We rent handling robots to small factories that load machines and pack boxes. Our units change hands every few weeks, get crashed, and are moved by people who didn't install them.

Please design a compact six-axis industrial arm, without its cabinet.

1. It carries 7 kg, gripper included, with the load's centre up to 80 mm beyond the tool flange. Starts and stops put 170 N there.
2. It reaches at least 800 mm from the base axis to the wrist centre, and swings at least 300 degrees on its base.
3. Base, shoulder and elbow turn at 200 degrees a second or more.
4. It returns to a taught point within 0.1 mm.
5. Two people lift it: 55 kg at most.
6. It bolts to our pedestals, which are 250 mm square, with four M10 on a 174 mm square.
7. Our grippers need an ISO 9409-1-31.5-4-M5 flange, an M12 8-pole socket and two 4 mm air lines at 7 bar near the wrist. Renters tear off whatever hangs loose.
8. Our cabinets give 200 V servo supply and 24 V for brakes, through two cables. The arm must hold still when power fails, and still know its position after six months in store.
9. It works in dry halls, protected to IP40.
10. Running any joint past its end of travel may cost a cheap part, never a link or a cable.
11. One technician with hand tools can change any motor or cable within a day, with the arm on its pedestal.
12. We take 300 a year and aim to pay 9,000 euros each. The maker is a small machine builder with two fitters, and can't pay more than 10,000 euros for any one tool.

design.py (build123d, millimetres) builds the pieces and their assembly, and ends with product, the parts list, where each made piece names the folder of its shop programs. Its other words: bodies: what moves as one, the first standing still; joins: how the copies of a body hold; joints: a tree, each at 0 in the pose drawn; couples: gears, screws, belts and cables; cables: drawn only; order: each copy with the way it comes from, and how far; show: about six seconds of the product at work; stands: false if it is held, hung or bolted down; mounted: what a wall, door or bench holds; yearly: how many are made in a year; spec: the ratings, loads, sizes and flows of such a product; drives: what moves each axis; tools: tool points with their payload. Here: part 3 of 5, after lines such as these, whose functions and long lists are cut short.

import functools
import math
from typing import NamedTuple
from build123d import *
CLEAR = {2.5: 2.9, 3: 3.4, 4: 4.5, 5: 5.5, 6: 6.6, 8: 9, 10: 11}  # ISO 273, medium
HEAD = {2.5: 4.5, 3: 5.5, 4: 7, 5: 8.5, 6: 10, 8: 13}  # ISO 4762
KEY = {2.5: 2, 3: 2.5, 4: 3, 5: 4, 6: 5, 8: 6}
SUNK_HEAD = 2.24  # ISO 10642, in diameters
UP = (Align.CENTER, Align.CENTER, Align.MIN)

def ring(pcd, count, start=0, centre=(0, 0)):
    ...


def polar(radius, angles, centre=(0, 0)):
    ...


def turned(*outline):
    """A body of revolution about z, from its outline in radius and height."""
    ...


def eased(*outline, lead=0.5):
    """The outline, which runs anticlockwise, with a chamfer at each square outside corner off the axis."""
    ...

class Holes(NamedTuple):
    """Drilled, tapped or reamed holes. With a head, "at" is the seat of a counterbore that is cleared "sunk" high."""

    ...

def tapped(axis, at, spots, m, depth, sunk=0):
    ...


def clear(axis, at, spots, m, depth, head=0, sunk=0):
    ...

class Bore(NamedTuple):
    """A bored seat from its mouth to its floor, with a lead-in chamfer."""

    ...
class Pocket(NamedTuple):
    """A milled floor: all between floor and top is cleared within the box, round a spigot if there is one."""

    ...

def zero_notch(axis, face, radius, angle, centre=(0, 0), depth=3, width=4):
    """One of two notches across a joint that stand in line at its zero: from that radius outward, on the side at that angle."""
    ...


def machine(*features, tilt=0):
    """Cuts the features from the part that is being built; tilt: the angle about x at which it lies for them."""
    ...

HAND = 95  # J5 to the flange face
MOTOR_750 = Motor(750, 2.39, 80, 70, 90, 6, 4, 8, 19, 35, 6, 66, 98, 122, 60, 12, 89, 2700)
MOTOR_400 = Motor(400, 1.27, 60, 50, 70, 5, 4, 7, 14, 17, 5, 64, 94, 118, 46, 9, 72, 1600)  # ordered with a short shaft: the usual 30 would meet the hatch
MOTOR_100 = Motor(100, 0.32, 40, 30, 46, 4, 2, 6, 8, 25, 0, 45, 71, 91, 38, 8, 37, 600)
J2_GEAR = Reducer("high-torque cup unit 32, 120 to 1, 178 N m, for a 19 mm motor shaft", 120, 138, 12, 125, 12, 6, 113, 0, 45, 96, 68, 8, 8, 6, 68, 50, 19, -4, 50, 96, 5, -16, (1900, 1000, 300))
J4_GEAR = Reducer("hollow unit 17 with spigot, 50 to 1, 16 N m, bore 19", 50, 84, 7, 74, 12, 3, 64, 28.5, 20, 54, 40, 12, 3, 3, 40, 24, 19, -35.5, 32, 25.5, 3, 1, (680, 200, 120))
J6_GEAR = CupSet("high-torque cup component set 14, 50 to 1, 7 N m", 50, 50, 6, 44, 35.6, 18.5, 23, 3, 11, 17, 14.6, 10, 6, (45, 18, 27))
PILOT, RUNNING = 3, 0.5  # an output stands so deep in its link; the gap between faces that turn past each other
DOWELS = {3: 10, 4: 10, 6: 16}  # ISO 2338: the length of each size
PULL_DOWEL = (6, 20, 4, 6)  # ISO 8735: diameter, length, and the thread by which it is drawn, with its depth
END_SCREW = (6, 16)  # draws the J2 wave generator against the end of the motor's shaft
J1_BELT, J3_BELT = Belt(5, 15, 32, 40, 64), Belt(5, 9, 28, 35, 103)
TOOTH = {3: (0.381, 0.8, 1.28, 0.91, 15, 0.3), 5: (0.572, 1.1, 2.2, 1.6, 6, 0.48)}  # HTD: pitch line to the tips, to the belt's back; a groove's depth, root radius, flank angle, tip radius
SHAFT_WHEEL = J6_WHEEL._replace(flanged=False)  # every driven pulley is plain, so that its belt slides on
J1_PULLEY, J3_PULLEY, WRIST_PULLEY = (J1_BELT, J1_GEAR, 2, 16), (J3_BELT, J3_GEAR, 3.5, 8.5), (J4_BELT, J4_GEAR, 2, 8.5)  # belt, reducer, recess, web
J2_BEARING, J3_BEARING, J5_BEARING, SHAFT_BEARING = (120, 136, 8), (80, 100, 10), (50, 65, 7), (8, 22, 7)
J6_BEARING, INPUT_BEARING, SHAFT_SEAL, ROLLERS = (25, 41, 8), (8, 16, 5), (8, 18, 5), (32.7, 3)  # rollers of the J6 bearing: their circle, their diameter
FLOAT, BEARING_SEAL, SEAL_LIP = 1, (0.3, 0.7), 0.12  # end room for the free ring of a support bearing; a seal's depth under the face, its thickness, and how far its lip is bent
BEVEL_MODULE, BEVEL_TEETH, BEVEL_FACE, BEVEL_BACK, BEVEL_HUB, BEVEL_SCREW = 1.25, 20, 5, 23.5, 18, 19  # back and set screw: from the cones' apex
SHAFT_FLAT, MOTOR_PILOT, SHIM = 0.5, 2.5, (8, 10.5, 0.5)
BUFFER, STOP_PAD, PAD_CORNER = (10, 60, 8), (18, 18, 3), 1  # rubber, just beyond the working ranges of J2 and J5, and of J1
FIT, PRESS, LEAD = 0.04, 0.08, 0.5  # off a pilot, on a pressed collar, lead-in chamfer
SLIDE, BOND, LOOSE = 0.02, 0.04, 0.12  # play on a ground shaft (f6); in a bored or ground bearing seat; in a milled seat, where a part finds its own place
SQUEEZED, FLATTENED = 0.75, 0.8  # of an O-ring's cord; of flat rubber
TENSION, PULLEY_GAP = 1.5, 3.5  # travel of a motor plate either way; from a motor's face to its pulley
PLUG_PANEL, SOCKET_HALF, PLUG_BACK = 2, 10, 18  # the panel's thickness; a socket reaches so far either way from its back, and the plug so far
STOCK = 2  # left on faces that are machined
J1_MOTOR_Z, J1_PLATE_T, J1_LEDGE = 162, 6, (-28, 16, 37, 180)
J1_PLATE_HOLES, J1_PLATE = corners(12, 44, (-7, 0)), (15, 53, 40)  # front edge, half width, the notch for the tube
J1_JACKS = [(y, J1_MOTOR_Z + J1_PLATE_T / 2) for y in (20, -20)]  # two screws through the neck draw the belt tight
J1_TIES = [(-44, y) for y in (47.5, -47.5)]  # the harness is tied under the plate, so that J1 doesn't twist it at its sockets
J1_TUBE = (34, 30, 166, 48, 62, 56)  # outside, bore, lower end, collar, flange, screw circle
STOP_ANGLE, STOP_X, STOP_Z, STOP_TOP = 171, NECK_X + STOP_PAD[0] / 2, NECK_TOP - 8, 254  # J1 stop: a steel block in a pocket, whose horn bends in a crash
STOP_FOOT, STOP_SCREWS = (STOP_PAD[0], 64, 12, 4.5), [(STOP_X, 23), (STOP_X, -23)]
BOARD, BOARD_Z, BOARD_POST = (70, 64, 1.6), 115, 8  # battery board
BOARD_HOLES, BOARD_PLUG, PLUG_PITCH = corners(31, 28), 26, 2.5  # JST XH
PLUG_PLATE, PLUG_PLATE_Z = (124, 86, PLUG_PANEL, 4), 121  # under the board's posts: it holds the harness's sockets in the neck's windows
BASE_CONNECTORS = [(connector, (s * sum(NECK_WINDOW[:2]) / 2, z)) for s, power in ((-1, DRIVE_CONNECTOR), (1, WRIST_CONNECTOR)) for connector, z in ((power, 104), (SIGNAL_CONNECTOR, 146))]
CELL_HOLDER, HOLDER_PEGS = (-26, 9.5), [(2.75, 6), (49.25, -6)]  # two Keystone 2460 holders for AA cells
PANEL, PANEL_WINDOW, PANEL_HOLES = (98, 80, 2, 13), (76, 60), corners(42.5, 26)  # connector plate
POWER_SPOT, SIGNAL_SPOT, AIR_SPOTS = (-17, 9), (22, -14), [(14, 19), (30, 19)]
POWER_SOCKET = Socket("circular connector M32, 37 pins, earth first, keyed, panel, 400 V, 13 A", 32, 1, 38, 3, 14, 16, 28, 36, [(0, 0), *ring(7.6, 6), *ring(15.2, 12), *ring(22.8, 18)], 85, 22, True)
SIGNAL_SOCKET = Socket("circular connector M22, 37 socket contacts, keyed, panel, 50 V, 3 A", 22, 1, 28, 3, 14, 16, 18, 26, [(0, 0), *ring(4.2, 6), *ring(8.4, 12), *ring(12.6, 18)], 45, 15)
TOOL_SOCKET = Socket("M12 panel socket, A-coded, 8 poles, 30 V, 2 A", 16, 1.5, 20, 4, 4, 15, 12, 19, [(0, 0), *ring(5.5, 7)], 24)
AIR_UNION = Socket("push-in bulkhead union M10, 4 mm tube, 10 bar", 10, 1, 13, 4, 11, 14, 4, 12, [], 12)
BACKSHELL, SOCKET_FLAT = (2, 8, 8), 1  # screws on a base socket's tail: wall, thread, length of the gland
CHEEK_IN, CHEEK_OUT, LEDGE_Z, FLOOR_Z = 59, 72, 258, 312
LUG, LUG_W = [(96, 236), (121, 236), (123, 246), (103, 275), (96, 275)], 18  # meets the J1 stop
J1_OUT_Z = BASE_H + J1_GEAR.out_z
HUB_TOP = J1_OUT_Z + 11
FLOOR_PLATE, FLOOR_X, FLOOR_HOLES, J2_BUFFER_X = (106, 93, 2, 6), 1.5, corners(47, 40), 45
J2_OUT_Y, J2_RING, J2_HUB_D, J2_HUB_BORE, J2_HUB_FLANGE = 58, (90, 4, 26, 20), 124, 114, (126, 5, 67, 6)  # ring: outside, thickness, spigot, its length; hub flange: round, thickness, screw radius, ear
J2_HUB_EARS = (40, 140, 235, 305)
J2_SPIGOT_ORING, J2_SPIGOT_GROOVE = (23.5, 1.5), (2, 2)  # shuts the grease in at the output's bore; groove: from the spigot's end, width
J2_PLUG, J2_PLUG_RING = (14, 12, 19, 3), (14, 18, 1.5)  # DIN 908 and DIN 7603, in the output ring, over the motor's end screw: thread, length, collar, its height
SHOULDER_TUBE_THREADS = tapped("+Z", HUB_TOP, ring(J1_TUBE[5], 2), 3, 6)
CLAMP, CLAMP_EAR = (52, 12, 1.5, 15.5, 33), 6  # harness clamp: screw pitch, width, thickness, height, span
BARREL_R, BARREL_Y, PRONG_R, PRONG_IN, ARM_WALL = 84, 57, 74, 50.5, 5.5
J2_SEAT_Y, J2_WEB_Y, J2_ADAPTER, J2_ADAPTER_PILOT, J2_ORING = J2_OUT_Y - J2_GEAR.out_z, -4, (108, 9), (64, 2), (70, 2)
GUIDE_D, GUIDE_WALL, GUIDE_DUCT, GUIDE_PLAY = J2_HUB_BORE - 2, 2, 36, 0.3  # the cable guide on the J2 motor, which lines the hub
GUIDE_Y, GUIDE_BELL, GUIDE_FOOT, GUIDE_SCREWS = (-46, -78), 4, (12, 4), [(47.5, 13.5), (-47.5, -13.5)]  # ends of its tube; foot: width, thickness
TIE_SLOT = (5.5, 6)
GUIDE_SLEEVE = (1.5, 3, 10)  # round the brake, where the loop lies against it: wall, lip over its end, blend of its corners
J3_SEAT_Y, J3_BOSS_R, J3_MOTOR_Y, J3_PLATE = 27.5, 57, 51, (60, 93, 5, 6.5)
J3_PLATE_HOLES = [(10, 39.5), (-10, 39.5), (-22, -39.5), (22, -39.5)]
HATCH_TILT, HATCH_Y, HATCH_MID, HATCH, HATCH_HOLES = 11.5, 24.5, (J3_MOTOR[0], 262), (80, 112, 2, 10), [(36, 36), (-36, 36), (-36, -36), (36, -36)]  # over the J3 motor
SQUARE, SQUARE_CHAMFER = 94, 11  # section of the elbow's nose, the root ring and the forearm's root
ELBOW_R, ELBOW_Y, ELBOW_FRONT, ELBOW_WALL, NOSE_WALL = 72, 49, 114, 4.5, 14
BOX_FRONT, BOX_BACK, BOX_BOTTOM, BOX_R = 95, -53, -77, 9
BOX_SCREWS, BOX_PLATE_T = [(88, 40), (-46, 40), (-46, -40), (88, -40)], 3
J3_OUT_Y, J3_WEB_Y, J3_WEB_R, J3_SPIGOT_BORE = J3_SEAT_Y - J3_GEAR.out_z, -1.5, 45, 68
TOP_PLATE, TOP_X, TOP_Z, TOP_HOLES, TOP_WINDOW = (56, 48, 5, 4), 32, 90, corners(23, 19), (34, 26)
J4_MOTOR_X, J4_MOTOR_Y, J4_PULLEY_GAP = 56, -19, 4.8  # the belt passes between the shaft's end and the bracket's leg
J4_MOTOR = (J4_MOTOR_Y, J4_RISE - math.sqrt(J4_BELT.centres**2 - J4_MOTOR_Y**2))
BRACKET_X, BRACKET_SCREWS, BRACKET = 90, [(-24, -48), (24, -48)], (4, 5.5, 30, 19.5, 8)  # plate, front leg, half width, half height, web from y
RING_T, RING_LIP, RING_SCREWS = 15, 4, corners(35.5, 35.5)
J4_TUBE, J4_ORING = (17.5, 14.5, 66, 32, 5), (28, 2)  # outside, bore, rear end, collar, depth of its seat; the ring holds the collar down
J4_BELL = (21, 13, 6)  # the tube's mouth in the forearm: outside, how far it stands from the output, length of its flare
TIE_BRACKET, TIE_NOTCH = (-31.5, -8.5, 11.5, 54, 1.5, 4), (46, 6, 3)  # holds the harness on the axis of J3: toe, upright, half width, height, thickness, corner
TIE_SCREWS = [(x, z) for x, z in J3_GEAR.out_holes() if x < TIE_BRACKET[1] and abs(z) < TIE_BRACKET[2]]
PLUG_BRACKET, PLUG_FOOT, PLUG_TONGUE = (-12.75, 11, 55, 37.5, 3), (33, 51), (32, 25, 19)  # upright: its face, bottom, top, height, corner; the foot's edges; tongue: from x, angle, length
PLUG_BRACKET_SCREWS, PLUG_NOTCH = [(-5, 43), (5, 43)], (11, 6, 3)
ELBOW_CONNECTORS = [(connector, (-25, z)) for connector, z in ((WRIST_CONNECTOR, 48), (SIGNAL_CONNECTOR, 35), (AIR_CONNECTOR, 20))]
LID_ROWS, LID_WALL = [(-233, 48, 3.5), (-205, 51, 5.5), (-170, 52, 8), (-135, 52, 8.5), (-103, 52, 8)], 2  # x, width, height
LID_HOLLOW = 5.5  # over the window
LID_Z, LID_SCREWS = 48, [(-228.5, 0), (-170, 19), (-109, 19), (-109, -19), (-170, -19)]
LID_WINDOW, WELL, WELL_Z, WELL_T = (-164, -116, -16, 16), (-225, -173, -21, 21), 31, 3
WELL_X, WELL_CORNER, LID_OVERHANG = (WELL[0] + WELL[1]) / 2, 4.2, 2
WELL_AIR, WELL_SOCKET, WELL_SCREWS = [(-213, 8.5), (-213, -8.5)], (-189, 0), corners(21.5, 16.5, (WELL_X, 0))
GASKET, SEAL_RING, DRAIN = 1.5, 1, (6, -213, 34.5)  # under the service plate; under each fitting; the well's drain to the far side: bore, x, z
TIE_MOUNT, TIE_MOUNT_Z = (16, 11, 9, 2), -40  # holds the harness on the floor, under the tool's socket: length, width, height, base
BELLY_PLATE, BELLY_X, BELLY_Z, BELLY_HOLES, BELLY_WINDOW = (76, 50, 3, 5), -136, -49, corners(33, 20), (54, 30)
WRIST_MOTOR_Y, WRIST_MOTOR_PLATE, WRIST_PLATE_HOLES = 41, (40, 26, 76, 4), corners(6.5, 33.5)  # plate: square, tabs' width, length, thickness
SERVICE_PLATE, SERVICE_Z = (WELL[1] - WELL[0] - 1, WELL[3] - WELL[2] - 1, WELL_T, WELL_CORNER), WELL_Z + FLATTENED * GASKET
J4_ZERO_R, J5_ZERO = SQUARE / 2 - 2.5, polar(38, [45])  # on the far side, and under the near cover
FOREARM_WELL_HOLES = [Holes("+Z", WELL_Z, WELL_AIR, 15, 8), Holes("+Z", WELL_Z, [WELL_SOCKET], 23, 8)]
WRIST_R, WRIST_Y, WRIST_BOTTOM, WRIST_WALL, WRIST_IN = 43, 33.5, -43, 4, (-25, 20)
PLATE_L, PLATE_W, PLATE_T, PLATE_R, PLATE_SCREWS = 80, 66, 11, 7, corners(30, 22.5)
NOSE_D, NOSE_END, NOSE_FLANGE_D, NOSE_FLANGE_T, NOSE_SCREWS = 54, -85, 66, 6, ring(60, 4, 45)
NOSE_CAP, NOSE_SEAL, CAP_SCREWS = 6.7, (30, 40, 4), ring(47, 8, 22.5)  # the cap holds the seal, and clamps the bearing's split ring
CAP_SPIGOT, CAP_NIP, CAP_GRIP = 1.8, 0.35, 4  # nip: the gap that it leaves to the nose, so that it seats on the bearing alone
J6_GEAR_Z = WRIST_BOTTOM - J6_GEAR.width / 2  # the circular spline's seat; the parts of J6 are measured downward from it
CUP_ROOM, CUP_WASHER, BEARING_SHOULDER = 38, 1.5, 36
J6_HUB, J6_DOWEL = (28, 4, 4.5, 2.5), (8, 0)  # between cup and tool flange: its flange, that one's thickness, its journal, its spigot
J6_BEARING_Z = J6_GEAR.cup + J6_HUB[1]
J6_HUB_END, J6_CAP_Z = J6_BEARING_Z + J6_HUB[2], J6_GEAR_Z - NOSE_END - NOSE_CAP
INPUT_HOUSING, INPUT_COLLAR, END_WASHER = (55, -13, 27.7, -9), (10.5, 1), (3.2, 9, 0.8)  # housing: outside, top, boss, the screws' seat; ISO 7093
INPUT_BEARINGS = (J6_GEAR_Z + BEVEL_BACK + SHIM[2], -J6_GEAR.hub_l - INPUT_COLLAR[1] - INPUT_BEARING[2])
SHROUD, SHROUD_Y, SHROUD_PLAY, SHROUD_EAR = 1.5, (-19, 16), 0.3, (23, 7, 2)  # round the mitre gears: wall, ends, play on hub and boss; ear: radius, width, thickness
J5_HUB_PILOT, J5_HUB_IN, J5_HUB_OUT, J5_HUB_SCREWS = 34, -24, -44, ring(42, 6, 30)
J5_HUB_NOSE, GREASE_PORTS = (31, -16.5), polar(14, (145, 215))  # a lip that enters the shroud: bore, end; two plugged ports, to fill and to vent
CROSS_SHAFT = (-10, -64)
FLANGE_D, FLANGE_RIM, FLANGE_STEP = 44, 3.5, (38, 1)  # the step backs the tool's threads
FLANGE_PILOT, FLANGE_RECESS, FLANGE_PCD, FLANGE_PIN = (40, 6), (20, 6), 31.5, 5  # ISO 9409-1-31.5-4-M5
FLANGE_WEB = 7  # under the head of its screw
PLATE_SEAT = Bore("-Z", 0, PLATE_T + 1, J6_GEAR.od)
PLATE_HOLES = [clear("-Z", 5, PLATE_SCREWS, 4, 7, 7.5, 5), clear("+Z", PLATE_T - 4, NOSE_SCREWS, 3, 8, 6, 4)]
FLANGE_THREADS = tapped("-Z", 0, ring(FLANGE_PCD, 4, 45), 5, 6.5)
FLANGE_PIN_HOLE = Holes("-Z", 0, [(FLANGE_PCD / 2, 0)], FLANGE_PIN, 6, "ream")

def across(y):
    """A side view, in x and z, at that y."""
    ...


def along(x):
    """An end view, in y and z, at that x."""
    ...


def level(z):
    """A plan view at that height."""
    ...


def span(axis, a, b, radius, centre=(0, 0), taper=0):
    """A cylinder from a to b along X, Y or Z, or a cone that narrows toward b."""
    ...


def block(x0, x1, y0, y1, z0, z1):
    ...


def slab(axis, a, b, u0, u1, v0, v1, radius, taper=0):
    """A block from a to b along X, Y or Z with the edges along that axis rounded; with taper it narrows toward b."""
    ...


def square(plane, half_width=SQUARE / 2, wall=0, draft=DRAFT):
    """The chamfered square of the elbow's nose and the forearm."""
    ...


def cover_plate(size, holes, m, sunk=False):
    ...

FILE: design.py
def make_connector_plate():
    with BuildPart() as plate:
        add(cover_plate(PANEL, PANEL_HOLES, 4))
        with Locations(*AIR_SPOTS):
            Hole(AIR_UNION.thread / 2 + 0.1)
        for socket, spot in ((POWER_SOCKET, POWER_SPOT), (SIGNAL_SOCKET, SIGNAL_SPOT)):
            with BuildSketch():
                with Locations(spot):
                    Circle(socket.thread / 2 + 0.1)
                    with Locations((socket.thread / 2 + 0.1 - SOCKET_FLAT, 0)):
                        Rectangle(2 * SOCKET_FLAT, socket.thread, align=(Align.MIN, Align.CENTER), mode=Mode.SUBTRACT)
            extrude(amount=PANEL[2], mode=Mode.SUBTRACT)
    return plate.part


def make_floor_plate():
    return cover_plate(FLOOR_PLATE, FLOOR_HOLES, 3)


def make_hatch_plate():
    return cover_plate(HATCH, HATCH_HOLES, 3, sunk=True)


def make_elbow_top_plate():
    return cover_plate(TOP_PLATE, TOP_HOLES, 3, sunk=True)


def make_elbow_bottom_plate():
    middle = (BOX_FRONT + BOX_BACK) / 2
    return cover_plate((BOX_FRONT - BOX_BACK, SQUARE, BOX_PLATE_T, BOX_R), [(x - middle, y) for x, y in BOX_SCREWS], 3)


def make_belly_plate():
    return cover_plate(BELLY_PLATE, BELLY_HOLES, 3)


def make_service_plate():
    with BuildPart() as plate:
        add(cover_plate(SERVICE_PLATE, [(x - WELL_X, y) for x, y in WELL_SCREWS], 3))
        for socket, spots in ((TOOL_SOCKET, [WELL_SOCKET]), (AIR_UNION, WELL_AIR)):
            with Locations(*[(x - WELL_X, y) for x, y in spots]):
                Hole(socket.thread / 2 + 0.1)
    return plate.part


def make_well_gasket():
    with BuildPart() as gasket:
        add(cover_plate((*SERVICE_PLATE[:2], GASKET, WELL_CORNER), [(x - WELL_X, y) for x, y in WELL_SCREWS], 3))
        for holes in FOREARM_WELL_HOLES:
            with Locations(*[(x - WELL_X, y) for x, y in holes.spots]):
                Hole(holes.d / 2)
    return gasket.part


def make_plug_plate():
    with BuildPart() as plate:
        add(cover_plate(PLUG_PLATE, [(y, z + BOARD_Z - PLUG_PLATE_Z) for y, z in BOARD_HOLES], 3))
        with BuildSketch():
            for connector, (y, z) in BASE_CONNECTORS:
                with Locations((y, z - PLUG_PLATE_Z)):
                    Rectangle(*connector.cut_out, rotation=90)
            with Locations(*[(y, z - PLUG_PLATE_Z) for y, z in J1_JACKS]):
                Circle(HEAD[4] / 2 + 1.5)  # clear of the jack screws
        extrude(amount=PLUG_PANEL, mode=Mode.SUBTRACT)
    return plate.part


def motor_threads(motor, thickness):
    return tapped("-Z", 0, motor.holes, motor.screw, thickness)


def motor_plate(outline, thickness, motor, slots, m, travel):
    """A motor's face lies on z = 0; the slots, along that angle, let it draw its belt tight."""
    with BuildPart() as plate:
        with BuildSketch():
            add(outline)
            Circle(motor.pilot / 2 + 0.1, mode=Mode.SUBTRACT)
            with Locations(*slots):
                SlotCenterToCenter(2 * TENSION, CLEAR[m], rotation=travel, mode=Mode.SUBTRACT)
        extrude(amount=thickness)
        machine(motor_threads(motor, thickness))
    return plate.part


J1_JACK_THREADS = tapped("-X", -MOTOR_750.frame / 2, [(y, z - J1_MOTOR_Z) for y, z in J1_JACKS], 4, 13)
J1_TIE_THREADS = tapped("-Z", 0, [(x + J1_BELT.centres, y) for x, y in J1_TIES], 4, J1_PLATE_T)


def make_j1_motor_plate():
    (front, half, notch), c, r = J1_PLATE, J1_BELT.centres, MOTOR_750.frame / 2
    wing = J1_TIE_THREADS.spots[0][0] - TIE_MOUNT[0] / 2
    side = [(-r, r), (wing - 10, r), (wing, half), (c + front, half), (c + front, notch / 2), (c - notch / 2, notch / 2)]
    with BuildSketch() as outline:
        Polygon(*[(x, -y) for x, y in side], *side[::-1], align=None)
        fillet(vertices().sort_by(Axis.X)[:2], 8)
        fillet([v for v in vertices() if v.X > 0 and abs(v.X - c + notch / 2) < 0.1], 15)
        fillet(vertices().sort_by(Axis.X)[-4:], 3)
    with BuildPart() as plate:
        add(motor_plate(outline.sketch, J1_PLATE_T, MOTOR_750, [(x + c, y) for x, y in J1_PLATE_HOLES], 5, 0))
        machine(J1_JACK_THREADS, J1_TIE_THREADS)
    return plate.part


def make_j3_motor_plate():
    width, length, thickness, corner = J3_PLATE
    return motor_plate(RectangleRounded(width, length, corner), thickness, MOTOR_400, [(x, -z) for x, z in J3_PLATE_HOLES], 4, 90)


def make_wrist_motor_plate():
    size, tab, length, thickness = WRIST_MOTOR_PLATE
    with BuildSketch() as outline:
        Rectangle(size, size + 2)
        Rectangle(tab, length)
        fillet(vertices(), 2.5)
    return motor_plate(outline.sketch, thickness, MOTOR_100, WRIST_PLATE_HOLES, 3, 0)


def make_harness_clamp():
    pitch, width, thickness, height, opening = CLAMP
    middle = [(pitch / 2 + CLAMP_EAR, thickness / 2), ((opening + thickness) / 2, thickness / 2), ((opening + thickness) / 2, height + thickness / 2)]
    with BuildPart() as clamp:
        with BuildSketch(across(-width / 2)):
            with BuildLine():
                FilletPolyline(*middle, *[(-x, z) for x, z in middle[::-1]], radius=1.5 * thickness)
            trace(line_width=thickness)
        extrude(amount=-width)
        with Locations(*ring(pitch, 2)):
            Hole(CLEAR[4] / 2)
    return clamp.part


def make_tie_bracket():
    (toe, upright, half, height, thickness, corner), (notch, width, depth) = TIE_BRACKET, TIE_NOTCH
    with BuildPart() as bracket:
        with BuildSketch(across(-half)):
            with BuildLine():
                FilletPolyline((toe, thickness / 2), (upright - thickness / 2, thickness / 2), (upright - thickness / 2, height), radius=1.5 * thickness)
            trace(line_width=thickness)
        extrude(amount=-2 * half)
        fillet(edges().filter_by(Axis.Z).group_by(Axis.X)[0] + edges().filter_by(Axis.X).group_by(Axis.Z)[-1], corner)
        with Locations((upright, half, notch), (upright, -half, notch)):
            Box(4 * thickness, 2 * depth, width, mode=Mode.SUBTRACT)
        with Locations(*TIE_SCREWS):
            Hole(CLEAR[4] / 2)
    return bracket.part


PLUG_BRACKET_THREADS = tapped("+Z", PLUG_PANEL, PLUG_BRACKET_SCREWS, 3, PLUG_PANEL)
PLUG_NECK = 2.5 * PLUG_PANEL  # the upright is as narrow as the foot up to here


def on_tongue(along_it):
    """A place in the middle of the plug bracket's tongue, so far from its bend; x runs toward its tip."""
    start, angle, _ = PLUG_TONGUE
    return Pos(start, sum(PLUG_FOOT) / 2, PLUG_PANEL / 2) * Rot(0, angle, 0) * Pos(along_it, 0, 0)


def make_plug_bracket():
    """It lies on z = 0, the raw face of the elbow's web."""
    (face, bottom, top, height, corner), (notch, width, depth), t = PLUG_BRACKET, PLUG_NOTCH, PLUG_PANEL
    tip, half = on_tongue(PLUG_TONGUE[2]).position, (PLUG_FOOT[1] - PLUG_FOOT[0]) / 2
    with BuildPart() as bracket:
        with BuildSketch(across(PLUG_FOOT[0])):
            with BuildLine():
                FilletPolyline((face - t / 2, PLUG_NECK), (face - t / 2, t / 2), (PLUG_TONGUE[0], t / 2), (tip.X, tip.Z), radius=1.5 * t)
            trace(line_width=t)
        extrude(amount=-2 * half)
        add(slab("X", face - t, face, bottom, top, PLUG_NECK, height, corner))
        with Locations(*[on_tongue(notch) * Pos(0, s * half, 0) for s in (1, -1)]):
            Box(width, 2 * depth, 2 * t, mode=Mode.SUBTRACT)
        for connector, (y, z) in ELBOW_CONNECTORS:
            with Locations((face, z, J3_WEB_Y - STOCK - y)):
                Box(4 * t, *connector.cut_out[::-1], mode=Mode.SUBTRACT)
        machine(PLUG_BRACKET_THREADS)
    return bracket.part


def rubber_pad(length, width, thickness):
    with BuildPart() as pad:
        with BuildSketch():
            RectangleRounded(length, width, PAD_CORNER)
        extrude(amount=thickness)
    return pad.part


def make_buffer():
    return rubber_pad(*BUFFER)


def make_stop_pad():
    return rubber_pad(*STOP_PAD)


def make_battery_board():
    length, width, thickness = BOARD
    with BuildPart() as board:
        with BuildSketch():
            RectangleRounded(length, width, 2)
            with Locations(*BOARD_HOLES):
                Circle(1.6, mode=Mode.SUBTRACT)
            with Locations(*[(CELL_HOLDER[0] + x, s * CELL_HOLDER[1] + y) for x, y in HOLDER_PEGS for s in (1, -1)]):
                Circle(1.3, mode=Mode.SUBTRACT)
        extrude(amount=thickness)
    return board.part


# ================================================================ pulleys on the reducers' inputs
def tip_radius(belt, k):
    return belt.radii[k] - TOOTH[belt.pitch][0]


def toothed(belt, k):
    """The HTD profile: a round root, flanks that open, and rounded tips."""
    (*_, depth, root, flank, tip), r = TOOTH[belt.pitch], tip_radius(belt, k)
    with BuildSketch() as groove:
        with BuildLine():
            bottom = CenterArc((r - depth + root, 0), root, 90 + flank, 180 - 2 * flank)
            Line(PolarLine(bottom @ 0, depth, flank) @ 1, PolarLine(bottom @ 1, depth, -flank) @ 1)
        make_face()
    with BuildSketch() as wheel:
        Circle(r)
        with PolarLocations(0, (belt.n1, belt.n2)[k]):
            add(groove.sketch, mode=Mode.SUBTRACT)
        fillet([v for v in vertices() if math.hypot(v.X, v.Y) > r - 0.01], tip)
    return wheel.sketch


def pulley_cuts(belt, gear, recess, web):
    """Recess, bore and screw holes. z = 0 is the end of the reducer's input shaft."""
    return Bore("+Z", recess, 0, gear.in_d), Bore("+Z", 0, -web, gear.bore + 0.4, lead=0), clear("+Z", 0, gear.in_holes, gear.in_screw, web)


def driven_pulley(belt, gear, recess, web):
    with BuildPart() as pulley:
        with BuildSketch(level(-web)):
            add(toothed(belt, 1))
        extrude(amount=web + recess)
        machine(*pulley_cuts(belt, gear, recess, web))
    return pulley.part


def make_j1_pulley():
    return driven_pulley(*J1_PULLEY)


def make_j3_pulley():
    return driven_pulley(*J3_PULLEY)


def make_wrist_pulley():
    return driven_pulley(*WRIST_PULLEY)


# ================================================================ turned pieces: the outline in radius and height, then the holes
def j1_tube_outline():
    outside, bore, end, collar, flange, _ = J1_TUBE
    end, under = end - HUB_TOP, J1_OUT_Z + 2 - HUB_TOP
    return eased((bore / 2, end), (outside / 2, end), (outside / 2, under), (collar / 2 - 0.05, under), (collar / 2 - 0.05, 0), (flange / 2, 0), (flange / 2, 3), (bore / 2 + 4, 3), (bore / 2, -4))


J1_TUBE_HOLES = clear("+Z", 3, SHOULDER_TUBE_THREADS.spots, 3, 3.5)


def make_j1_cable_tube():
    with BuildPart() as tube:
        add(turned(*j1_tube_outline()))
        machine(J1_TUBE_HOLES)
    return tube.part


def j4_tube_outline():
    outside, bore, end, collar, seat = J4_TUBE
    end, room = end - ELBOW_FRONT - J4_GEAR.out_z, SQUEEZED * J4_ORING[1]
    bell, mouth, flare = J4_BELL
    nose = [(bell / 2, seat), (bell / 2, mouth), (bell / 2 - 1.2, mouth), (bore / 2, mouth - flare)]
    return eased((bore / 2, end), (outside / 2, end), (outside / 2, room), ((collar + PRESS) / 2, room), ((collar + PRESS) / 2, seat), *nose)


def make_j4_cable_tube():
    with BuildPart() as tube:
        add(turned(*j4_tube_outline()))
    return tube.part


J2_RING_THREAD = tapped("+Z", J2_RING[1], [(0, 0)], J2_PLUG[0], J2_PLUG[1] + 3)


def j2_ring_outline():
    (outside, thickness, spigot, length), bore = J2_RING, J2_RING_THREAD.core / 2
    return eased((bore, -length), ((spigot - FIT) / 2, -length), ((spigot - FIT) / 2, 0), (outside / 2, 0), (outside / 2, thickness), (bore, thickness))


J2_RING_HOLES = clear("+Z", J2_RING[1], J2_GEAR.out_holes(), 8, J2_RING[1] + 1)
J2_RING_GROOVE = (J2_RING[2] - 2 * SQUEEZED * J2_SPIGOT_ORING[1], *J2_SPIGOT_GROOVE)  # root, from the spigot's end, width


def make_j2_output_ring():
    root, land, width = J2_RING_GROOVE
    with BuildPart() as part:
        add(turned(*j2_ring_outline()))
        with BuildSketch(level(land - J2_RING[3])):
            Circle(J2_RING[2] / 2)
            Circle(root / 2, mode=Mode.SUBTRACT)
        extrude(amount=width, mode=Mode.SUBTRACT)
        machine(J2_RING_HOLES, J2_RING_THREAD)
    return part.part


J2_JOURNAL = (BARREL_Y - CHEEK_OUT - J2_BEARING[2], BARREL_Y - CHEEK_OUT + FLOAT)


def j2_hub_outline(stock=0):
    """Journal and pilot are ground; they are turned that much larger."""
    (_, thickness, radius, ear), (end, shoulder) = J2_HUB_FLANGE, J2_JOURNAL
    bore, journal, pilot = J2_HUB_BORE / 2, (J2_BEARING[0] - SLIDE + stock) / 2, (J2_HUB_D - LOOSE + stock) / 2
    return eased((bore, end), (journal, end), (journal, shoulder), (pilot, shoulder), (pilot, 0), (radius + ear + 1.5, 0), (radius + ear + 1.5, thickness), (bore, thickness))


def j2_hub_flange():
    round_d, _, radius, ear = J2_HUB_FLANGE
    with BuildSketch() as flange:
        Circle(round_d / 2)
        for angle in J2_HUB_EARS:
            with Locations(*polar(radius - ear, [angle])):
                SlotCenterToCenter(2 * ear, 2 * ear, rotation=angle)
        fillet([v for v in vertices() if abs(math.hypot(v.X, v.Y) - round_d / 2) < 0.01 and abs(v.Y) > 1], 4.5)
    return flange.sketch


J2_HUB_HOLES = clear("+Z", J2_HUB_FLANGE[1], polar(J2_HUB_FLANGE[2], J2_HUB_EARS), 4, J2_HUB_FLANGE[1] + 1)


def make_j2_hub():
    with BuildPart() as hub:
        add(turned(*j2_hub_outline()))
        extrude(j2_hub_flange(), amount=30, both=True, mode=Mode.INTERSECT)
        machine(J2_HUB_HOLES)
    return hub.part


def j2_adapter_outline():
    (outside, thickness), (pilot, height) = J2_ADAPTER, J2_ADAPTER_PILOT
    seat, way, top = MOTOR_750.pilot / 2, J2_GEAR.in_d / 2 + 2, thickness + height
    return eased((seat, 0), (outside / 2, 0), (outside / 2, thickness), ((pilot - FIT) / 2, thickness), ((pilot - FIT) / 2, top), (way, top), (way, MOTOR_PILOT + 0.5), (seat, MOTOR_PILOT + 0.5))


J2_ADAPTER_HOLES = [motor_threads(MOTOR_750, J2_ADAPTER[1] + 1), clear("-Z", 0, J2_GEAR.in_holes, 5, J2_ADAPTER[1] + 1), tapped("-Z", 0, GUIDE_SCREWS, 3, J2_ADAPTER[1] + 1)]
J2_GROOVE = (J2_ORING[0], J2_ORING[0] + 2.8 * J2_ORING[1], SQUEEZED * J2_ORING[1])  # inside, outside, depth


def make_j2_motor_adapter():
    inside, outside, depth = J2_GROOVE
    with BuildPart() as adapter:
        add(turned(*j2_adapter_outline()))
        with BuildSketch(level(J2_ADAPTER[1])):
            Circle(outside / 2)
            Circle(inside / 2, mode=Mode.SUBTRACT)
        extrude(amount=-depth, mode=Mode.SUBTRACT)
        machine(*J2_ADAPTER_HOLES)
    return adapter.part


def j5_hub_outline():
    seat, width = SHAFT_BEARING[1] + BOND, SHAFT_BEARING[2]
    inner, outer, pilot, journal = -WRIST_Y - J5_HUB_IN, -WRIST_Y - J5_HUB_OUT, (J5_HUB_PILOT - FIT) / 2, (J5_BEARING[0] - 2 * FIT) / 2
    lip, nose, seal = J5_HUB_NOSE[0] / 2, -WRIST_Y - J5_HUB_NOSE[1], SHAFT_SEAL[1] / 2
    outside = [(pilot, nose), (pilot, 0), (journal + 2, 0), (journal + 2, outer - J5_BEARING[2]), (journal, outer - J5_BEARING[2]), (journal, outer)]
    inside = [(seat / 2, outer), (seat / 2, outer - width), (seal, outer - width), (seal, inner + width), (seat / 2, inner + width), (seat / 2, inner), (lip, inner)]
    return eased((lip, nose), *outside, *inside)


J5_HUB_HOLES = clear("+Z", -WRIST_Y - J5_HUB_OUT, J5_HUB_SCREWS, 3, 1 - WRIST_Y - J5_HUB_OUT)
J5_HUB_PORTS = [Holes("+Z", J5_HUB_HOLES.at, GREASE_PORTS, 2.5, J5_HUB_IN - J5_HUB_OUT + 0.5), tapped("+Z", J5_HUB_HOLES.at, GREASE_PORTS, 3, 6)]


def make_j5_hub():
    with BuildPart() as hub:
        add(turned(*j5_hub_outline()))
        machine(J5_HUB_HOLES, *J5_HUB_PORTS)
    return hub.part


def cross_shaft_outline():
    r, start, end = (SHAFT_BEARING[0] - SLIDE) / 2, -CROSS_SHAFT[0], -CROSS_SHAFT[1]
    return eased((0, start), (r, start), (r, end), (0, end))

CROSS_SHAFT_FLATS = [Pocket("+X", SHAFT_BEARING[0] / 2 - SHAFT_FLAT, SHAFT_BEARING[0], (-9, 9, at - 3.25, at + 3.25), 3.1) for at in (BEVEL_SCREW, SHIM[2] + SHAFT_WHEEL.hub_l / 2 - J5_HUB_OUT)]


def make_cross_shaft():
    with BuildPart() as shaft:
        add(turned(*cross_shaft_outline()))
        machine(*CROSS_SHAFT_FLATS)
    return shaft.part


def input_shaft_outline(stock=0):
    """Both seats are ground; they are turned that much larger."""
    (collar, thickness), top, end = INPUT_COLLAR, J6_GEAR_Z - CROSS_SHAFT[0], -0.2
    r, stub, shoulder = (INPUT_BEARING[0] - SLIDE + stock) / 2, (J6_GEAR.shaft - SLIDE + stock) / 2, -J6_GEAR.hub_l
    return eased((0, top), (r, top), (r, shoulder - thickness), (collar / 2, shoulder - thickness), (collar / 2, shoulder), (stub, shoulder), (stub, end), (0, end))


INPUT_SHAFT_FLATS = [
    Pocket("+X", d / 2 - SHAFT_FLAT, d, (-9, 9, at - 3.25, at + 3.25), 3.1) for d, at in ((INPUT_BEARING[0], J6_GEAR_Z + BEVEL_SCREW), (J6_GEAR.shaft, 3.5 - J6_GEAR.hub_l))
]
INPUT_SHAFT_THREAD = tapped("+Z", -0.2, [(0, 0)], 3, 6)


def make_j6_input_shaft():
    with BuildPart() as shaft:
        add(turned(*input_shaft_outline()))
        machine(*INPUT_SHAFT_FLATS, INPUT_SHAFT_THREAD)
    return shaft.part


def input_housing_outline():
    """It is centred on the circular spline, which it clamps, and centres J6 in the wrist."""
    (outside, top, boss, _), (upper, lower), seat, width = INPUT_HOUSING, INPUT_BEARINGS, (INPUT_BEARING[1] + BOND) / 2, INPUT_BEARING[2]
    r, spline, face, rim = (outside - FIT) / 2, (J6_GEAR.od + SLIDE) / 2, -J6_GEAR.width, J6_GEAR_Z - WRIST_BOTTOM - 0.3
    room = [(spline, rim), (spline, face), (CUP_ROOM / 2 - 0.5, face), (CUP_ROOM / 2 - 0.5, face - 1.5), (seat + 1, face - 1.5), (seat + 1, lower + width), (seat, lower + width)]
    return eased((seat, upper), (boss / 2, upper), (boss / 2, top), (r, top), (r, rim), *room, (seat, lower), (seat - 1, lower), (seat - 1, upper + width), (seat, upper + width))


INPUT_HOUSING_HOLES = clear("-Z", INPUT_HOUSING[3], J6_GEAR.holes, 3, 3.5, 6, INPUT_HOUSING[3] - INPUT_HOUSING[1])
INPUT_HOUSING_THREADS = tapped("-Z", INPUT_HOUSING[1], ring(2 * SHROUD_EAR[0], 2), 3, -J6_GEAR.width - INPUT_HOUSING[1])


def make_j6_input_housing():
    with BuildPart() as housing:
        add(turned(*input_housing_outline()))
        machine(INPUT_HOUSING_HOLES, INPUT_HOUSING_THREADS)
    return housing.part


def j6_hub_outline():
    (flange, _, _, spigot), pilot, journal = J6_HUB, (J6_GEAR.bore - SLIDE) / 2, (J6_BEARING[0] - SLIDE) / 2
    outside = [(pilot, J6_GEAR.cup - spigot), (pilot, J6_GEAR.cup), (flange / 2, J6_GEAR.cup), (flange / 2, J6_BEARING_Z), (journal, J6_BEARING_Z), (journal, J6_HUB_END)]
    return eased((0, J6_GEAR.cup - spigot), *outside, (0, J6_HUB_END))


J6_HUB_THREADS = [tapped("+Z", J6_HUB_END, J6_GEAR.boss_holes, 3, J6_HUB_END - J6_GEAR.cup), tapped("+Z", J6_HUB_END, [(0, 0)], 8, J6_HUB_END - J6_GEAR.cup + J6_HUB[3])]
J6_HUB_PIN = Holes("+Z", J6_HUB_END, [J6_DOWEL], 3, DOWELS[3] / 2, "ream")


def make_j6_hub():
    with BuildPart() as hub:
        add(turned(*j6_hub_outline()))
        machine(*J6_HUB_THREADS, J6_HUB_PIN)
    return hub.part


def make_cup_washer():
    with BuildPart() as washer:
        Cylinder(J6_GEAR.boss / 2, CUP_WASHER, align=UP)
        with Locations(*J6_GEAR.boss_holes):
            Hole(CLEAR[3] / 2 - 0.1)
    return washer.part


NOSE_FLANGE_Z = J6_GEAR_Z - WRIST_BOTTOM + PLATE_T


def nose_outline():
    """Its spigot carries the circular spline, in the wrist plate's bore."""
    spigot, seat, end, under = (J6_GEAR.od - SLIDE) / 2, J6_BEARING[1] / 2, J6_CAP_Z - CAP_NIP, NOSE_FLANGE_Z + NOSE_FLANGE_T
    outside = [(spigot, 0), (spigot, NOSE_FLANGE_Z), (NOSE_FLANGE_D / 2, NOSE_FLANGE_Z), (NOSE_FLANGE_D / 2, under), (NOSE_D / 2, under), (NOSE_D / 2, end)]
    inside = [(seat, end), (seat, J6_BEARING_Z), (BEARING_SHOULDER / 2, J6_BEARING_Z), (BEARING_SHOULDER / 2, J6_BEARING_Z - 2), (CUP_ROOM / 2, J6_BEARING_Z - 2)]
    return eased((CUP_ROOM / 2, 0), *outside, *inside)


NOSE_SPLINE_THREADS = tapped("-Z", 0, J6_GEAR.holes, 3, 8.5)
NOSE_FLANGE_THREADS = tapped("-Z", NOSE_FLANGE_Z, NOSE_SCREWS, 3, NOSE_FLANGE_T)
NOSE_CAP_THREADS = tapped("+Z", J6_CAP_Z - CAP_NIP, CAP_SCREWS, 2.5, 7)


def make_wrist_nose():
    with BuildPart() as nose:
        add(turned(*nose_outline()))
        machine(NOSE_SPLINE_THREADS, NOSE_FLANGE_THREADS, NOSE_CAP_THREADS)
    return nose.part


def nose_cap_outline():
    (_, seat, width), spigot, bore = NOSE_SEAL, (J6_BEARING[1] - FIT) / 2, BEARING_SHOULDER / 2
    outside = [(spigot, -CAP_SPIGOT), (spigot, 0), (NOSE_D / 2, 0), (NOSE_D / 2, NOSE_CAP)]
    return eased((bore, -CAP_SPIGOT), *outside, (seat / 2, NOSE_CAP), (seat / 2, NOSE_CAP - width - FLANGE_STEP[1]), (bore, NOSE_CAP - width - FLANGE_STEP[1]))


CAP_HOLES = clear("+Z", CAP_GRIP, CAP_SCREWS, 2.5, CAP_GRIP + 0.5, 5, NOSE_CAP - CAP_GRIP)
CAP_ZERO = zero_notch("+Z", NOSE_CAP, NOSE_D / 2 - 2, -90)  # on the far side


def make_nose_cap():
    with BuildPart() as cap:
        add(turned(*nose_cap_outline()))
        machine(CAP_HOLES, CAP_ZERO)
    return cap.part


FLANGE_TOP, FLANGE_SHOULDER = HAND + J6_GEAR_Z - J6_HUB_END - RUNNING, HAND + J6_GEAR_Z - J6_BEARING_Z - J6_BEARING[2]  # from its face


def tool_flange_outline():  # ISO 9409-1-31.5-4-M5
    """Its screw clamps the inner ring of the J6 bearing between its shoulder and the hub."""
    (pilot, height), recess, track, journal, (step, rise) = FLANGE_PILOT, FLANGE_RECESS[0] / 2, NOSE_SEAL[0] / 2, (J6_BEARING[0] - SLIDE) / 2, FLANGE_STEP
    rim, seat = height + FLANGE_RIM, FLANGE_TOP - FLANGE_WEB
    outside = [((pilot - 0.02) / 2, 0), ((pilot - 0.02) / 2, height), (FLANGE_D / 2, height), (FLANGE_D / 2, rim), (step / 2, rim), (step / 2, rim + rise), (track, rim + rise)]
    return eased((recess, 0), *outside, (track, FLANGE_SHOULDER), (journal, FLANGE_SHOULDER), (journal, FLANGE_TOP), (0, FLANGE_TOP), (0, seat), (recess, seat))


FLANGE_HOLE = clear("-Z", FLANGE_TOP - FLANGE_WEB, [(0, 0)], 8, FLANGE_WEB + 1)
FLANGE_DOWEL_HOLE = Holes("+Z", FLANGE_TOP, [J6_DOWEL], 3, FLANGE_WEB + 0.5, "ream")  # in line with the tool's pin hole
FLANGE_ZERO = zero_notch("-Z", FLANGE_PILOT[1], FLANGE_D / 2 - 1, 90, depth=FLANGE_RIM + 0.2)  # on the far side


def make_tool_flange():
    with BuildPart() as flange:
        add(turned(*tool_flange_outline()))
        machine(FLANGE_THREADS, FLANGE_PIN_HOLE, FLANGE_HOLE, FLANGE_DOWEL_HOLE, FLANGE_ZERO)
    return flange.part


# ================================================================ milled and printed pieces
STOP_HOLES = clear("+Z", STOP_FOOT[2], STOP_SCREWS, 8, STOP_FOOT[2] + 0.5)


def horn_half(x):
    """Half the width of the J1 stop's horn: the shoulder's lug meets its pads face to face."""
    short = math.radians(180 - STOP_ANGLE)
    return (-x * math.sin(short) - LUG_W / 2 - STOP_PAD[2]) / math.cos(short)


def stop_outlines():
    """Foot and horn from above."""
    length, width, _, corner = STOP_FOOT
    with BuildSketch() as foot:
        with Locations((STOP_X, 0)):
            RectangleRounded(length - LOOSE, width - LOOSE, corner)
    with BuildSketch() as horn:
        side = [(x, horn_half(x)) for x in (STOP_X + (length - LOOSE) / 2, STOP_X - (length - LOOSE) / 2)]
        Polygon(*side, *[(x, -y) for x, y in side[::-1]], align=None)
    return foot.sketch, horn.sketch


def make_j1_stop():
    foot, horn = stop_outlines()
    with BuildPart() as stop:
        extrude(foot, amount=STOP_FOOT[2])
        extrude(horn, amount=STOP_TOP - STOP_Z)
        machine(STOP_HOLES)
    return stop.part


def guide_sleeve(start):
    """Two smooth cheeks over the corners of the J2 motor's brake, between the upper and the lower duct."""
    (wall, lip, blend), end = GUIDE_SLEEVE, -MOTOR_750.brake - GUIDE_PLAY
    with BuildPart() as sleeve:
        for more, mode in ((wall, Mode.ADD), (0, Mode.SUBTRACT)):
            with BuildSketch(level(start)):
                Rectangle(*[MOTOR_750.frame + 2 * (GUIDE_PLAY + more)] * 2)
                Circle(MOTOR_750.pcd / 2 + GUIDE_PLAY + more, mode=Mode.INTERSECT)
                if more:
                    fillet(vertices(), blend)
            extrude(amount=end - start - lip * bool(more), mode=mode)
        fillet(faces().sort_by(Axis.Z)[0].edges(), lip)
        Hole(MOTOR_750.cap / 2 + 1)
        add(block(-GUIDE_DUCT / 2, GUIDE_DUCT / 2, -GUIDE_D, GUIDE_D, 0, 2 * end), mode=Mode.SUBTRACT)
    return sleeve.part


def make_j2_cable_guide():
    """A tube with a bell mouth, keyed on the motor's flats by ribs that form its ducts. z = 0 is the motor's face."""
    r, flat, (width, foot) = GUIDE_D / 2, MOTOR_750.frame / 2 + GUIDE_PLAY, GUIDE_FOOT
    inner, mouth = (y - J2_SEAT_Y + J2_ADAPTER[1] for y in GUIDE_Y)
    rib, bell = GUIDE_DUCT / 2 + GUIDE_WALL, mouth - GUIDE_BELL
    with BuildPart() as guide:
        with BuildSketch(level(mouth)):
            with GridLocations(GUIDE_DUCT + GUIDE_WALL, 0, 2, 1):
                Rectangle(GUIDE_WALL, GUIDE_D)
            with GridLocations(0, GUIDE_DUCT + GUIDE_WALL, 1, 2):
                Rectangle(GUIDE_D, GUIDE_WALL)
            Circle(r - GUIDE_WALL / 2, mode=Mode.INTERSECT)
            Rectangle(2 * flat, 2 * flat, mode=Mode.SUBTRACT)
        extrude(amount=inner - mouth)
        with Locations(*[(0, s * (flat + 1.5 + TIE_SLOT[1] / 2), mouth + TIE_SLOT[0]) for s in (1, -1)]):
            Box(2 * rib + 2, TIE_SLOT[1], TIE_SLOT[0], mode=Mode.SUBTRACT)
        for s in (1, -1):  # two legs, whose feet are screwed to the motor's adapter
            add(block(s * flat, s * (flat + 3), s * (rib - width), s * rib, mouth + 2 * TIE_SLOT[0], 0))
            add(block(s * flat, s * r, s * (rib - width), s * rib, -foot, 0) & span("Z", -foot, 0, J2_ADAPTER[0] / 2))
        with BuildSketch(Plane.XZ):
            Polygon((r - GUIDE_WALL, inner), (r - GUIDE_WALL, bell), (r + 6, bell), (r + 6, mouth), (r, mouth), (r, inner), align=None)
            fillet(vertices().group_by(Axis.Y)[0].sort_by(Axis.X)[0], GUIDE_BELL)
            fillet(vertices().group_by(Axis.Y)[-1].sort_by(Axis.X)[0], GUIDE_WALL / 2)
        revolve(axis=Axis.Z)
        add(guide_sleeve(mouth + 2))
        machine(clear("+Z", 0, GUIDE_SCREWS, 3, foot))
    return guide.part


def make_gear_shroud():
    """Keeps the grease on the mitre gears: a drum on the lip of the J5 hub, with a neck on the boss of the J6 input. The origin is the wrist centre."""
    drum, neck, (radius, width, thickness) = J5_HUB_PILOT / 2 + SHROUD_PLAY, (INPUT_HOUSING[2] + SHROUD_PLAY) / 2, SHROUD_EAR
    foot = J6_GEAR_Z - INPUT_HOUSING[1]
    with BuildPart() as shroud:
        add(span("Y", *SHROUD_Y, drum + SHROUD))
        with BuildSketch(level(foot)):
            SlotCenterToCenter(2 * radius, width)
            with Locations(*INPUT_HOUSING_THREADS.spots):
                Circle(CLEAR[3] / 2, mode=Mode.SUBTRACT)
        extrude(amount=thickness)
        add(span("Z", foot, 0, neck + SHROUD))
        add([span("Y", SHROUD_Y[0], SHROUD_Y[1] - SHROUD, drum), span("Z", foot, 0, neck)], mode=Mode.SUBTRACT)
    return shroud.part


BRACKET_PILOT = Bore("-Z", 0, BRACKET[0] + 0.5, MOTOR_100.pilot)
BRACKET_THREADS = [motor_threads(MOTOR_100, BRACKET[0] + 0.5), tapped("+Z", BRACKET_X - J4_MOTOR_X, [(y - J4_MOTOR[0], z - J4_MOTOR[1]) for y, z in BRACKET_SCREWS], 4, BRACKET[1] + 0.5)]


def bracket_outline():
    """The J4 motor's bracket from above: the motor's plate, the web, and the leg that is screwed to the box."""
    plate, leg, half, height, web = BRACKET
    middle, top = -J4_MOTOR_Y, BRACKET_X - J4_MOTOR_X
    inner, outer = middle + web, middle + web + leg
    with BuildSketch() as outline:
        Polygon((-height - 1, 0), (outer, 0), (outer, top - leg), (middle + half, top - leg), (middle + half, top), (middle - half, top), (middle - half, top - leg), (inner, top - leg), (inner, plate), (-height - 1, plate), align=None)
        fillet([v for v in vertices() if inner - 0.1 < v.X < outer + 0.1 and v.Y > 1], 5.5)
    return outline.sketch


def make_j4_motor_bracket():
    with BuildPart() as bracket:
        with BuildSketch(Plane.XZ):
            add(bracket_outline())
        extrude(amount=BRACKET[3] + 1, both=True)
        machine(BRACKET_PILOT, *BRACKET_THREADS)
    return bracket.part


RING_BORES = [Bore("-Z", 0, RING_T - RING_LIP, J4_GEAR.od + 0.1), Bore("-Z", RING_T - RING_LIP, RING_T, J4_GEAR.body + 1, lead=0)]
RING_HOLES = clear("+Z", RING_T - RING_LIP, RING_SCREWS, 3, RING_T - RING_LIP + 1, 6.5, RING_LIP)
RING_ZERO = zero_notch("+Z", RING_T, J4_ZERO_R, 0)


def make_root_ring():
    with BuildPart() as part:
        extrude(square(Plane.XY, draft=0), amount=RING_T)
        machine(*RING_BORES, RING_HOLES, RING_ZERO)
    return part.part


def make_wrist_plate():
    with BuildPart() as plate:
        with BuildSketch():
            RectangleRounded(PLATE_L, PLATE_W, PLATE_R)
        extrude(amount=PLATE_T)
        machine(PLATE_SEAT, *PLATE_HOLES)
    return plate.part


LID_HOLES = clear("+Z", LID_WALL, LID_SCREWS, 3, LID_WALL + 1, 6.5, 9)


def make_forearm_lid():
    with BuildPart() as lid:
        for x, width, height in LID_ROWS:
            with BuildSketch(along(x)):
                Trapezoid(width, height, 65, align=(Align.CENTER, Align.MIN))
                fillet(vertices().sort_by(Axis.Y)[-2:], height / 2)
        loft()
        add(slab("Z", 0, LID_HOLLOW, *LID_WINDOW, 8), mode=Mode.SUBTRACT)
        add(slab("Z", 0, 2 * LID_HOLLOW, *[edge + s * LID_OVERHANG for edge, s in zip(WELL, (1, -1, 1, -1))], WELL_CORNER), mode=Mode.SUBTRACT)  # open over the tool's socket and air unions
        machine(LID_HOLES)
    return lid.part


@functools.cache
def make_screw(m, length):  # ISO 4762
    with BuildPart() as screw:
        add(turned((0, -length), (0.38 * m, -length), (m / 2, 0.12 * m - length), (m / 2, 0), (HEAD[m] / 2, 0), (HEAD[m] / 2, 0.9 * m), (HEAD[m] / 2 - 0.1 * m, m), (0, m)))
        with BuildSketch(level(m)):
            RegularPolygon(KEY[m] / 2, 6, major_radius=False)
        extrude(amount=-0.55 * m, mode=Mode.SUBTRACT)
    return screw.part


def make_countersunk_screw(m, length):  # ISO 10642
    head = SUNK_HEAD * m / 2
    with BuildPart() as screw:
        add(turned((0, -length), (0.4 * m, -length), (m / 2, 0.1 * m - length), (m / 2, m / 2 - head), (head, 0), (0, 0)))
        with BuildSketch():
            RegularPolygon(m / 3, 6, major_radius=False)
        extrude(amount=-0.44 * m, mode=Mode.SUBTRACT)
    return screw.part


def make_dowel(d):  # ISO 2338
    return turned(*eased((0, 0), (d / 2, 0), (d / 2, DOWELS[d]), (0, DOWELS[d]), lead=d / 10))


def make_pull_dowel():  # ISO 8735
    d, length, m, depth = PULL_DOWEL
    return turned(*eased((0, 0), (d / 2, 0), (d / 2, length), (m / 2, length), (m / 2, length - depth), (0, length - depth), lead=0.4))


def make_screw_plug():  # DIN 908
    m, length, collar, height = J2_PLUG
    with BuildPart() as part:
        add(turned(*eased((0, -length), (m / 2, -length), (m / 2, 0), (collar / 2, 0), (collar / 2, height), (0, height))))
        with BuildSketch(level(height)):
            RegularPolygon(3, 6, major_radius=False)
        extrude(amount=-7, mode=Mode.SUBTRACT)
    return part.part


def motor_plugs(motor):
    """The power and brake plug, and the encoder's: the radius that each stands on, its width, and its ends along the motor."""
    return (motor.frame / 2, motor.plug + 7, -motor.plug_at - 7, -motor.plug_at + 7), (motor.cap / 2, 12, -motor.brake - 11, -motor.brake - 1)


def plug(motor, k):
    radius, width, back, front = motor_plugs(motor)[k]
    return slab("Y", radius - 2, radius + motor.plug, -width / 2, width / 2, back, front, 2)


def motor_body(motor, front, back):
    """A length of the square case, relieved at the corners for the screws, with the power plug if it stands there."""
    with BuildPart() as body:
        with BuildSketch(level(-front)):
            Rectangle(motor.frame, motor.frame)
            Circle(motor.pcd / 2, mode=Mode.INTERSECT)
            with Locations(*ring(motor.pcd, 4, 45)):
                Circle(HEAD[motor.screw] / 2 + 1, mode=Mode.SUBTRACT)
        extrude(amount=front - back)
        if front < motor.plug_at < back:
            add(plug(motor, 0))
    return body.part


def make_motor_stator(motor):
    """The motor's face is z = 0, its shaft looks up and its plugs stand toward +y."""
    with BuildPart() as stator:
        with BuildSketch():
            Rectangle(motor.frame, motor.frame)
            Circle(motor.pcd / 2 + 1.15 * motor.screw, mode=Mode.INTERSECT)
            with Locations(*motor.holes):
                Circle(CLEAR[motor.screw] / 2, mode=Mode.SUBTRACT)
        extrude(amount=-motor.flange)
        add(motor_body(motor, motor.flange, motor.stator))
        Cylinder(motor.pilot / 2, MOTOR_PILOT, align=UP)
        add(span("Z", -motor.flange - 4, -motor.stator, motor.frame / 4 + 0.5), mode=Mode.SUBTRACT)
        Hole(motor.shaft / 2 + 0.03)
    return stator.part


def make_motor_brake(motor):
    with BuildPart() as brake:
        add(motor_body(motor, motor.stator, motor.brake))
        Hole(motor.shaft / 2 + 0.03)
    return brake.part


def make_motor_encoder(motor):
    r = motor.cap / 2
    with BuildPart() as encoder:
        add(turned((0, -motor.length), (r - 4, -motor.length), (r, 4 - motor.length), (r, -motor.brake), (motor.shaft / 2 + 1, -motor.brake), (motor.shaft / 2 + 1, -motor.brake - 6), (0, -motor.brake - 6)))
        add(plug(motor, 1))
    return encoder.part


def make_motor_rotor(motor):
    r = motor.shaft / 2
    with BuildPart() as rotor:
        add(turned(*eased((0, -motor.brake - 5), (r, -motor.brake - 5), (r, motor.shaft_l), (0, motor.shaft_l))))
        add(span("Z", -motor.flange - 4.2, 0.2 - motor.stator, motor.frame / 4))
        if motor is MOTOR_750:
            add(span("Z", motor.shaft_l - END_SCREW[1], motor.shaft_l, END_SCREW[0] / 2), mode=Mode.SUBTRACT)
        if motor.key:  # DIN 6885 A
            add(slab("X", r - 2, r + 0.4 * motor.key, -motor.key / 2, motor.key / 2, 6, motor.shaft_l - 1.5, motor.key / 2 - 0.05))
        else:
            add(block(r - SHAFT_FLAT, r + 1, -r, r, MOTOR_PILOT + 1, motor.shaft_l), mode=Mode.SUBTRACT)
    return rotor.part


def shaft_bore(motor, a, b):
    """The bore for a motor's shaft, with the keyway if it has a key."""
    bore = span("Z", a, b, motor.shaft / 2)
    return bore + block(0, motor.shaft / 2 + 0.4 * motor.key + 0.3, -motor.key / 2, motor.key / 2, a, b) if motor.key else bore


def make_reducer_housing(gear):
    r, top = gear.body / 2, gear.out_z - PILOT - RUNNING
    under = [(0, -gear.depth), (r, -gear.depth), (r, 0)] if gear.depth else [(0, 0)]
    with BuildPart() as housing:
        add(turned(*eased(*under, (gear.od / 2, 0), (gear.od / 2, gear.flange), (r, gear.flange), (r, top), (0, top), lead=0.4)))
        add(span("Z", gear.floor, top, gear.out_d / 2 + 0.45), mode=Mode.SUBTRACT)  # the output turns in here, on crossed rollers
        Hole(gear.shaft / 2 + 0.45)
        with Locations(*gear.holes()):
            Hole(CLEAR[gear.screw] / 2)
        if gear is J2_GEAR:  # takes the motor's adapter
            Cylinder(J2_ADAPTER_PILOT[0] / 2, J2_ADAPTER_PILOT[1] + 0.5, align=UP, mode=Mode.SUBTRACT)
            with Locations(*gear.in_holes):
                Cylinder(gear.in_screw / 2, 2 * gear.in_screw, align=UP, mode=Mode.SUBTRACT)
    return housing.part


def make_reducer_output(gear):
    with BuildPart() as output:
        r = (gear.out_d - SLIDE) / 2
        add(turned(*eased((0, gear.floor + 0.3), (r, gear.floor + 0.3), (r, gear.out_z), (0, gear.out_z), lead=0.3)))
        add(span("Z", 0, gear.out_z + gear.tip + 0.3, gear.shaft / 2 + 0.45), mode=Mode.SUBTRACT)
        with Locations(level(gear.out_z)):
            with Locations(*gear.out_holes()):
                Hole(gear.out_screw / 2, 2 * gear.out_screw)
            with Locations((gear.pin_pcd / 2, 0)):
                Hole(gear.pin / 2, DOWELS[gear.pin] / 2)
            if gear is J2_GEAR:  # the ring's spigot closes it
                Hole(J2_RING[2] / 2)
    return output.part


def make_reducer_input(gear):
    """The wave generator with its shaft."""
    with BuildPart() as shaft:
        add([span("Z", gear.in_z, -gear.depth - RUNNING, gear.in_d / 2), span("Z", -gear.depth - RUNNING, gear.out_z + gear.tip, gear.shaft / 2)])
        if gear is J2_GEAR:
            add(shaft_bore(MOTOR_750, gear.in_z, MOTOR_750.shaft_l - J2_ADAPTER[1]), mode=Mode.SUBTRACT)
            Hole(CLEAR[END_SCREW[0]] / 2)
        else:
            Hole(gear.bore / 2)
            add([span("Z", gear.in_z, gear.in_z + 1.5 * gear.in_screw, gear.in_screw / 2, spot) for spot in gear.in_holes], mode=Mode.SUBTRACT)
    return shaft.part


def make_circular_spline():
    """The fine teeth of the set are drawn as smooth faces."""
    with BuildPart() as spline:
        add(turned(*eased((0, -J6_GEAR.width), ((J6_GEAR.od - SLIDE) / 2, -J6_GEAR.width), ((J6_GEAR.od - SLIDE) / 2, 0), (0, 0))))
        Hole(J6_GEAR.teeth / 2)
        with Locations(*J6_GEAR.holes):
            Hole(1.75)
    return spline.part


def make_flexspline():
    r, wall, knee, end, boss = J6_GEAR.teeth / 2 - 0.15, 0.6, 1.5, J6_GEAR.cup, J6_GEAR.boss / 2
    outside = [(r, -J6_GEAR.width), (r, 0), (r - 0.2, 0.5), (r - 0.2, end - knee), (r - knee, end - 0.2), (boss, end - 0.2), (boss, end), (0, end)]
    inside = [(0, end - J6_GEAR.boss_t), (boss, end - J6_GEAR.boss_t), (boss, end - wall), (r - knee - 0.2, end - wall), (r - wall, end - knee - 0.2), (r - wall, -J6_GEAR.width)]
    with BuildPart() as cup:
        add(turned(*outside, *inside))
        Hole(J6_GEAR.bore / 2)
        with Locations(*J6_GEAR.boss_holes):
            Hole(1.75)
    return cup.part


def make_wave_generator():
    with BuildPart() as generator:
        add([span("Z", 0.3 - J6_GEAR.width, 0, J6_GEAR.teeth / 2 - 0.9), span("Z", -J6_GEAR.hub_l, 0, J6_GEAR.hub / 2)])
        Hole(J6_GEAR.shaft / 2)
        add([Rot(0, 0, angle) * span("X", 0, J6_GEAR.hub / 2 + 0.1, 1.5, (0, z)) for angle, z, _, _ in J6_GEAR.set_screws], mode=Mode.SUBTRACT)
    return generator.part


def make_roller_ring(outer):
    """A ring of the crossed roller bearing. The rollers are drawn as one ridge on the inner ring."""
    (bore, outside, width), pitch, half = J6_BEARING, ROLLERS[0] / 2, 0.7 * ROLLERS[1]
    r, middle = pitch + (0.25 if outer else -0.25), width / 2
    track = [(r, 0), (r, middle - half), (r + half, middle), (r, middle + half), (r, width)]
    return turned(*eased((outside / 2, 0), (outside / 2, width), *track[::-1], lead=0.3)) if outer else turned(*eased((bore / 2, 0), *track, (bore / 2, width), lead=0.3))


def make_wheel(wheel):
    motor, belt, hub, hub_l, flange, face, m, flanged = wheel
    with BuildPart() as pulley:
        with BuildSketch(level(hub_l + flange * flanged)):
            add(toothed(belt, 0))
        extrude(amount=face if flanged else face + 2 * flange)
        if flanged:
            with Locations((0, 0, hub_l), (0, 0, hub_l + flange + face)):
                Cylinder(math.ceil(belt.radii[0] + 1.5), flange, align=UP)
        if hub:
            Cylinder(hub / 2, hub_l, align=UP)
        add(shaft_bore(motor, 0, hub_l + face + 2 * flange), mode=Mode.SUBTRACT)
        add([Rot(0, 0, angle) * span("X", 0, 30, m / 2, (0, z)) for angle, z, _, _ in wheel.set_screws], mode=Mode.SUBTRACT)
    return pulley.part


def make_set_screw(m, length):  # ISO 4026
    with BuildPart() as screw:
        add(turned((0, -length), (0.38 * m, -length), (m / 2, 0.12 * m - length), (m / 2, 0), (0, 0)))
        with BuildSketch():
            RegularPolygon(m / 4, 6, major_radius=False)
        extrude(amount=-0.4 * length, mode=Mode.SUBTRACT)
    return screw.part


def make_belt(belt):
    land, back, depth, root, _, tip = TOOTH[belt.pitch]
    r, centre = root - 0.08, root - land - depth
    half = [(0.42 * r, centre - 0.9 * r), (0.93 * r, centre - 0.36 * r), (root + 0.07, -land - 0.6 * tip), (root + 0.07 + 0.6 * tip, -land)]
    teeth = [belt.at((k + 0.5) * belt.pitch + u, h) for k in range(belt.teeth) for u, h in [(-u, h) for u, h in half[::-1]] + half]
    with BuildPart() as part:
        with BuildSketch():
            with BuildLine():
                (x1, y1), (x2, y2) = belt.at(0, back), belt.at(math.sqrt(belt.centres**2 - (belt.radii[0] - belt.radii[1]) ** 2), back)
                for s in (1, -1):
                    Line((x1, s * y1), (x2, s * y2))
                ThreePointArc((x1, y1), (-belt.radii[0] - back, 0), (x1, -y1))
                ThreePointArc((x2, y2), (belt.centres + belt.radii[1] + back, 0), (x2, -y2))
            make_face()
            add(Face(Wire.make_polygon(teeth[::-1])), mode=Mode.SUBTRACT)
        extrude(amount=belt.width / 2, both=True, clean=False)
    return part.part
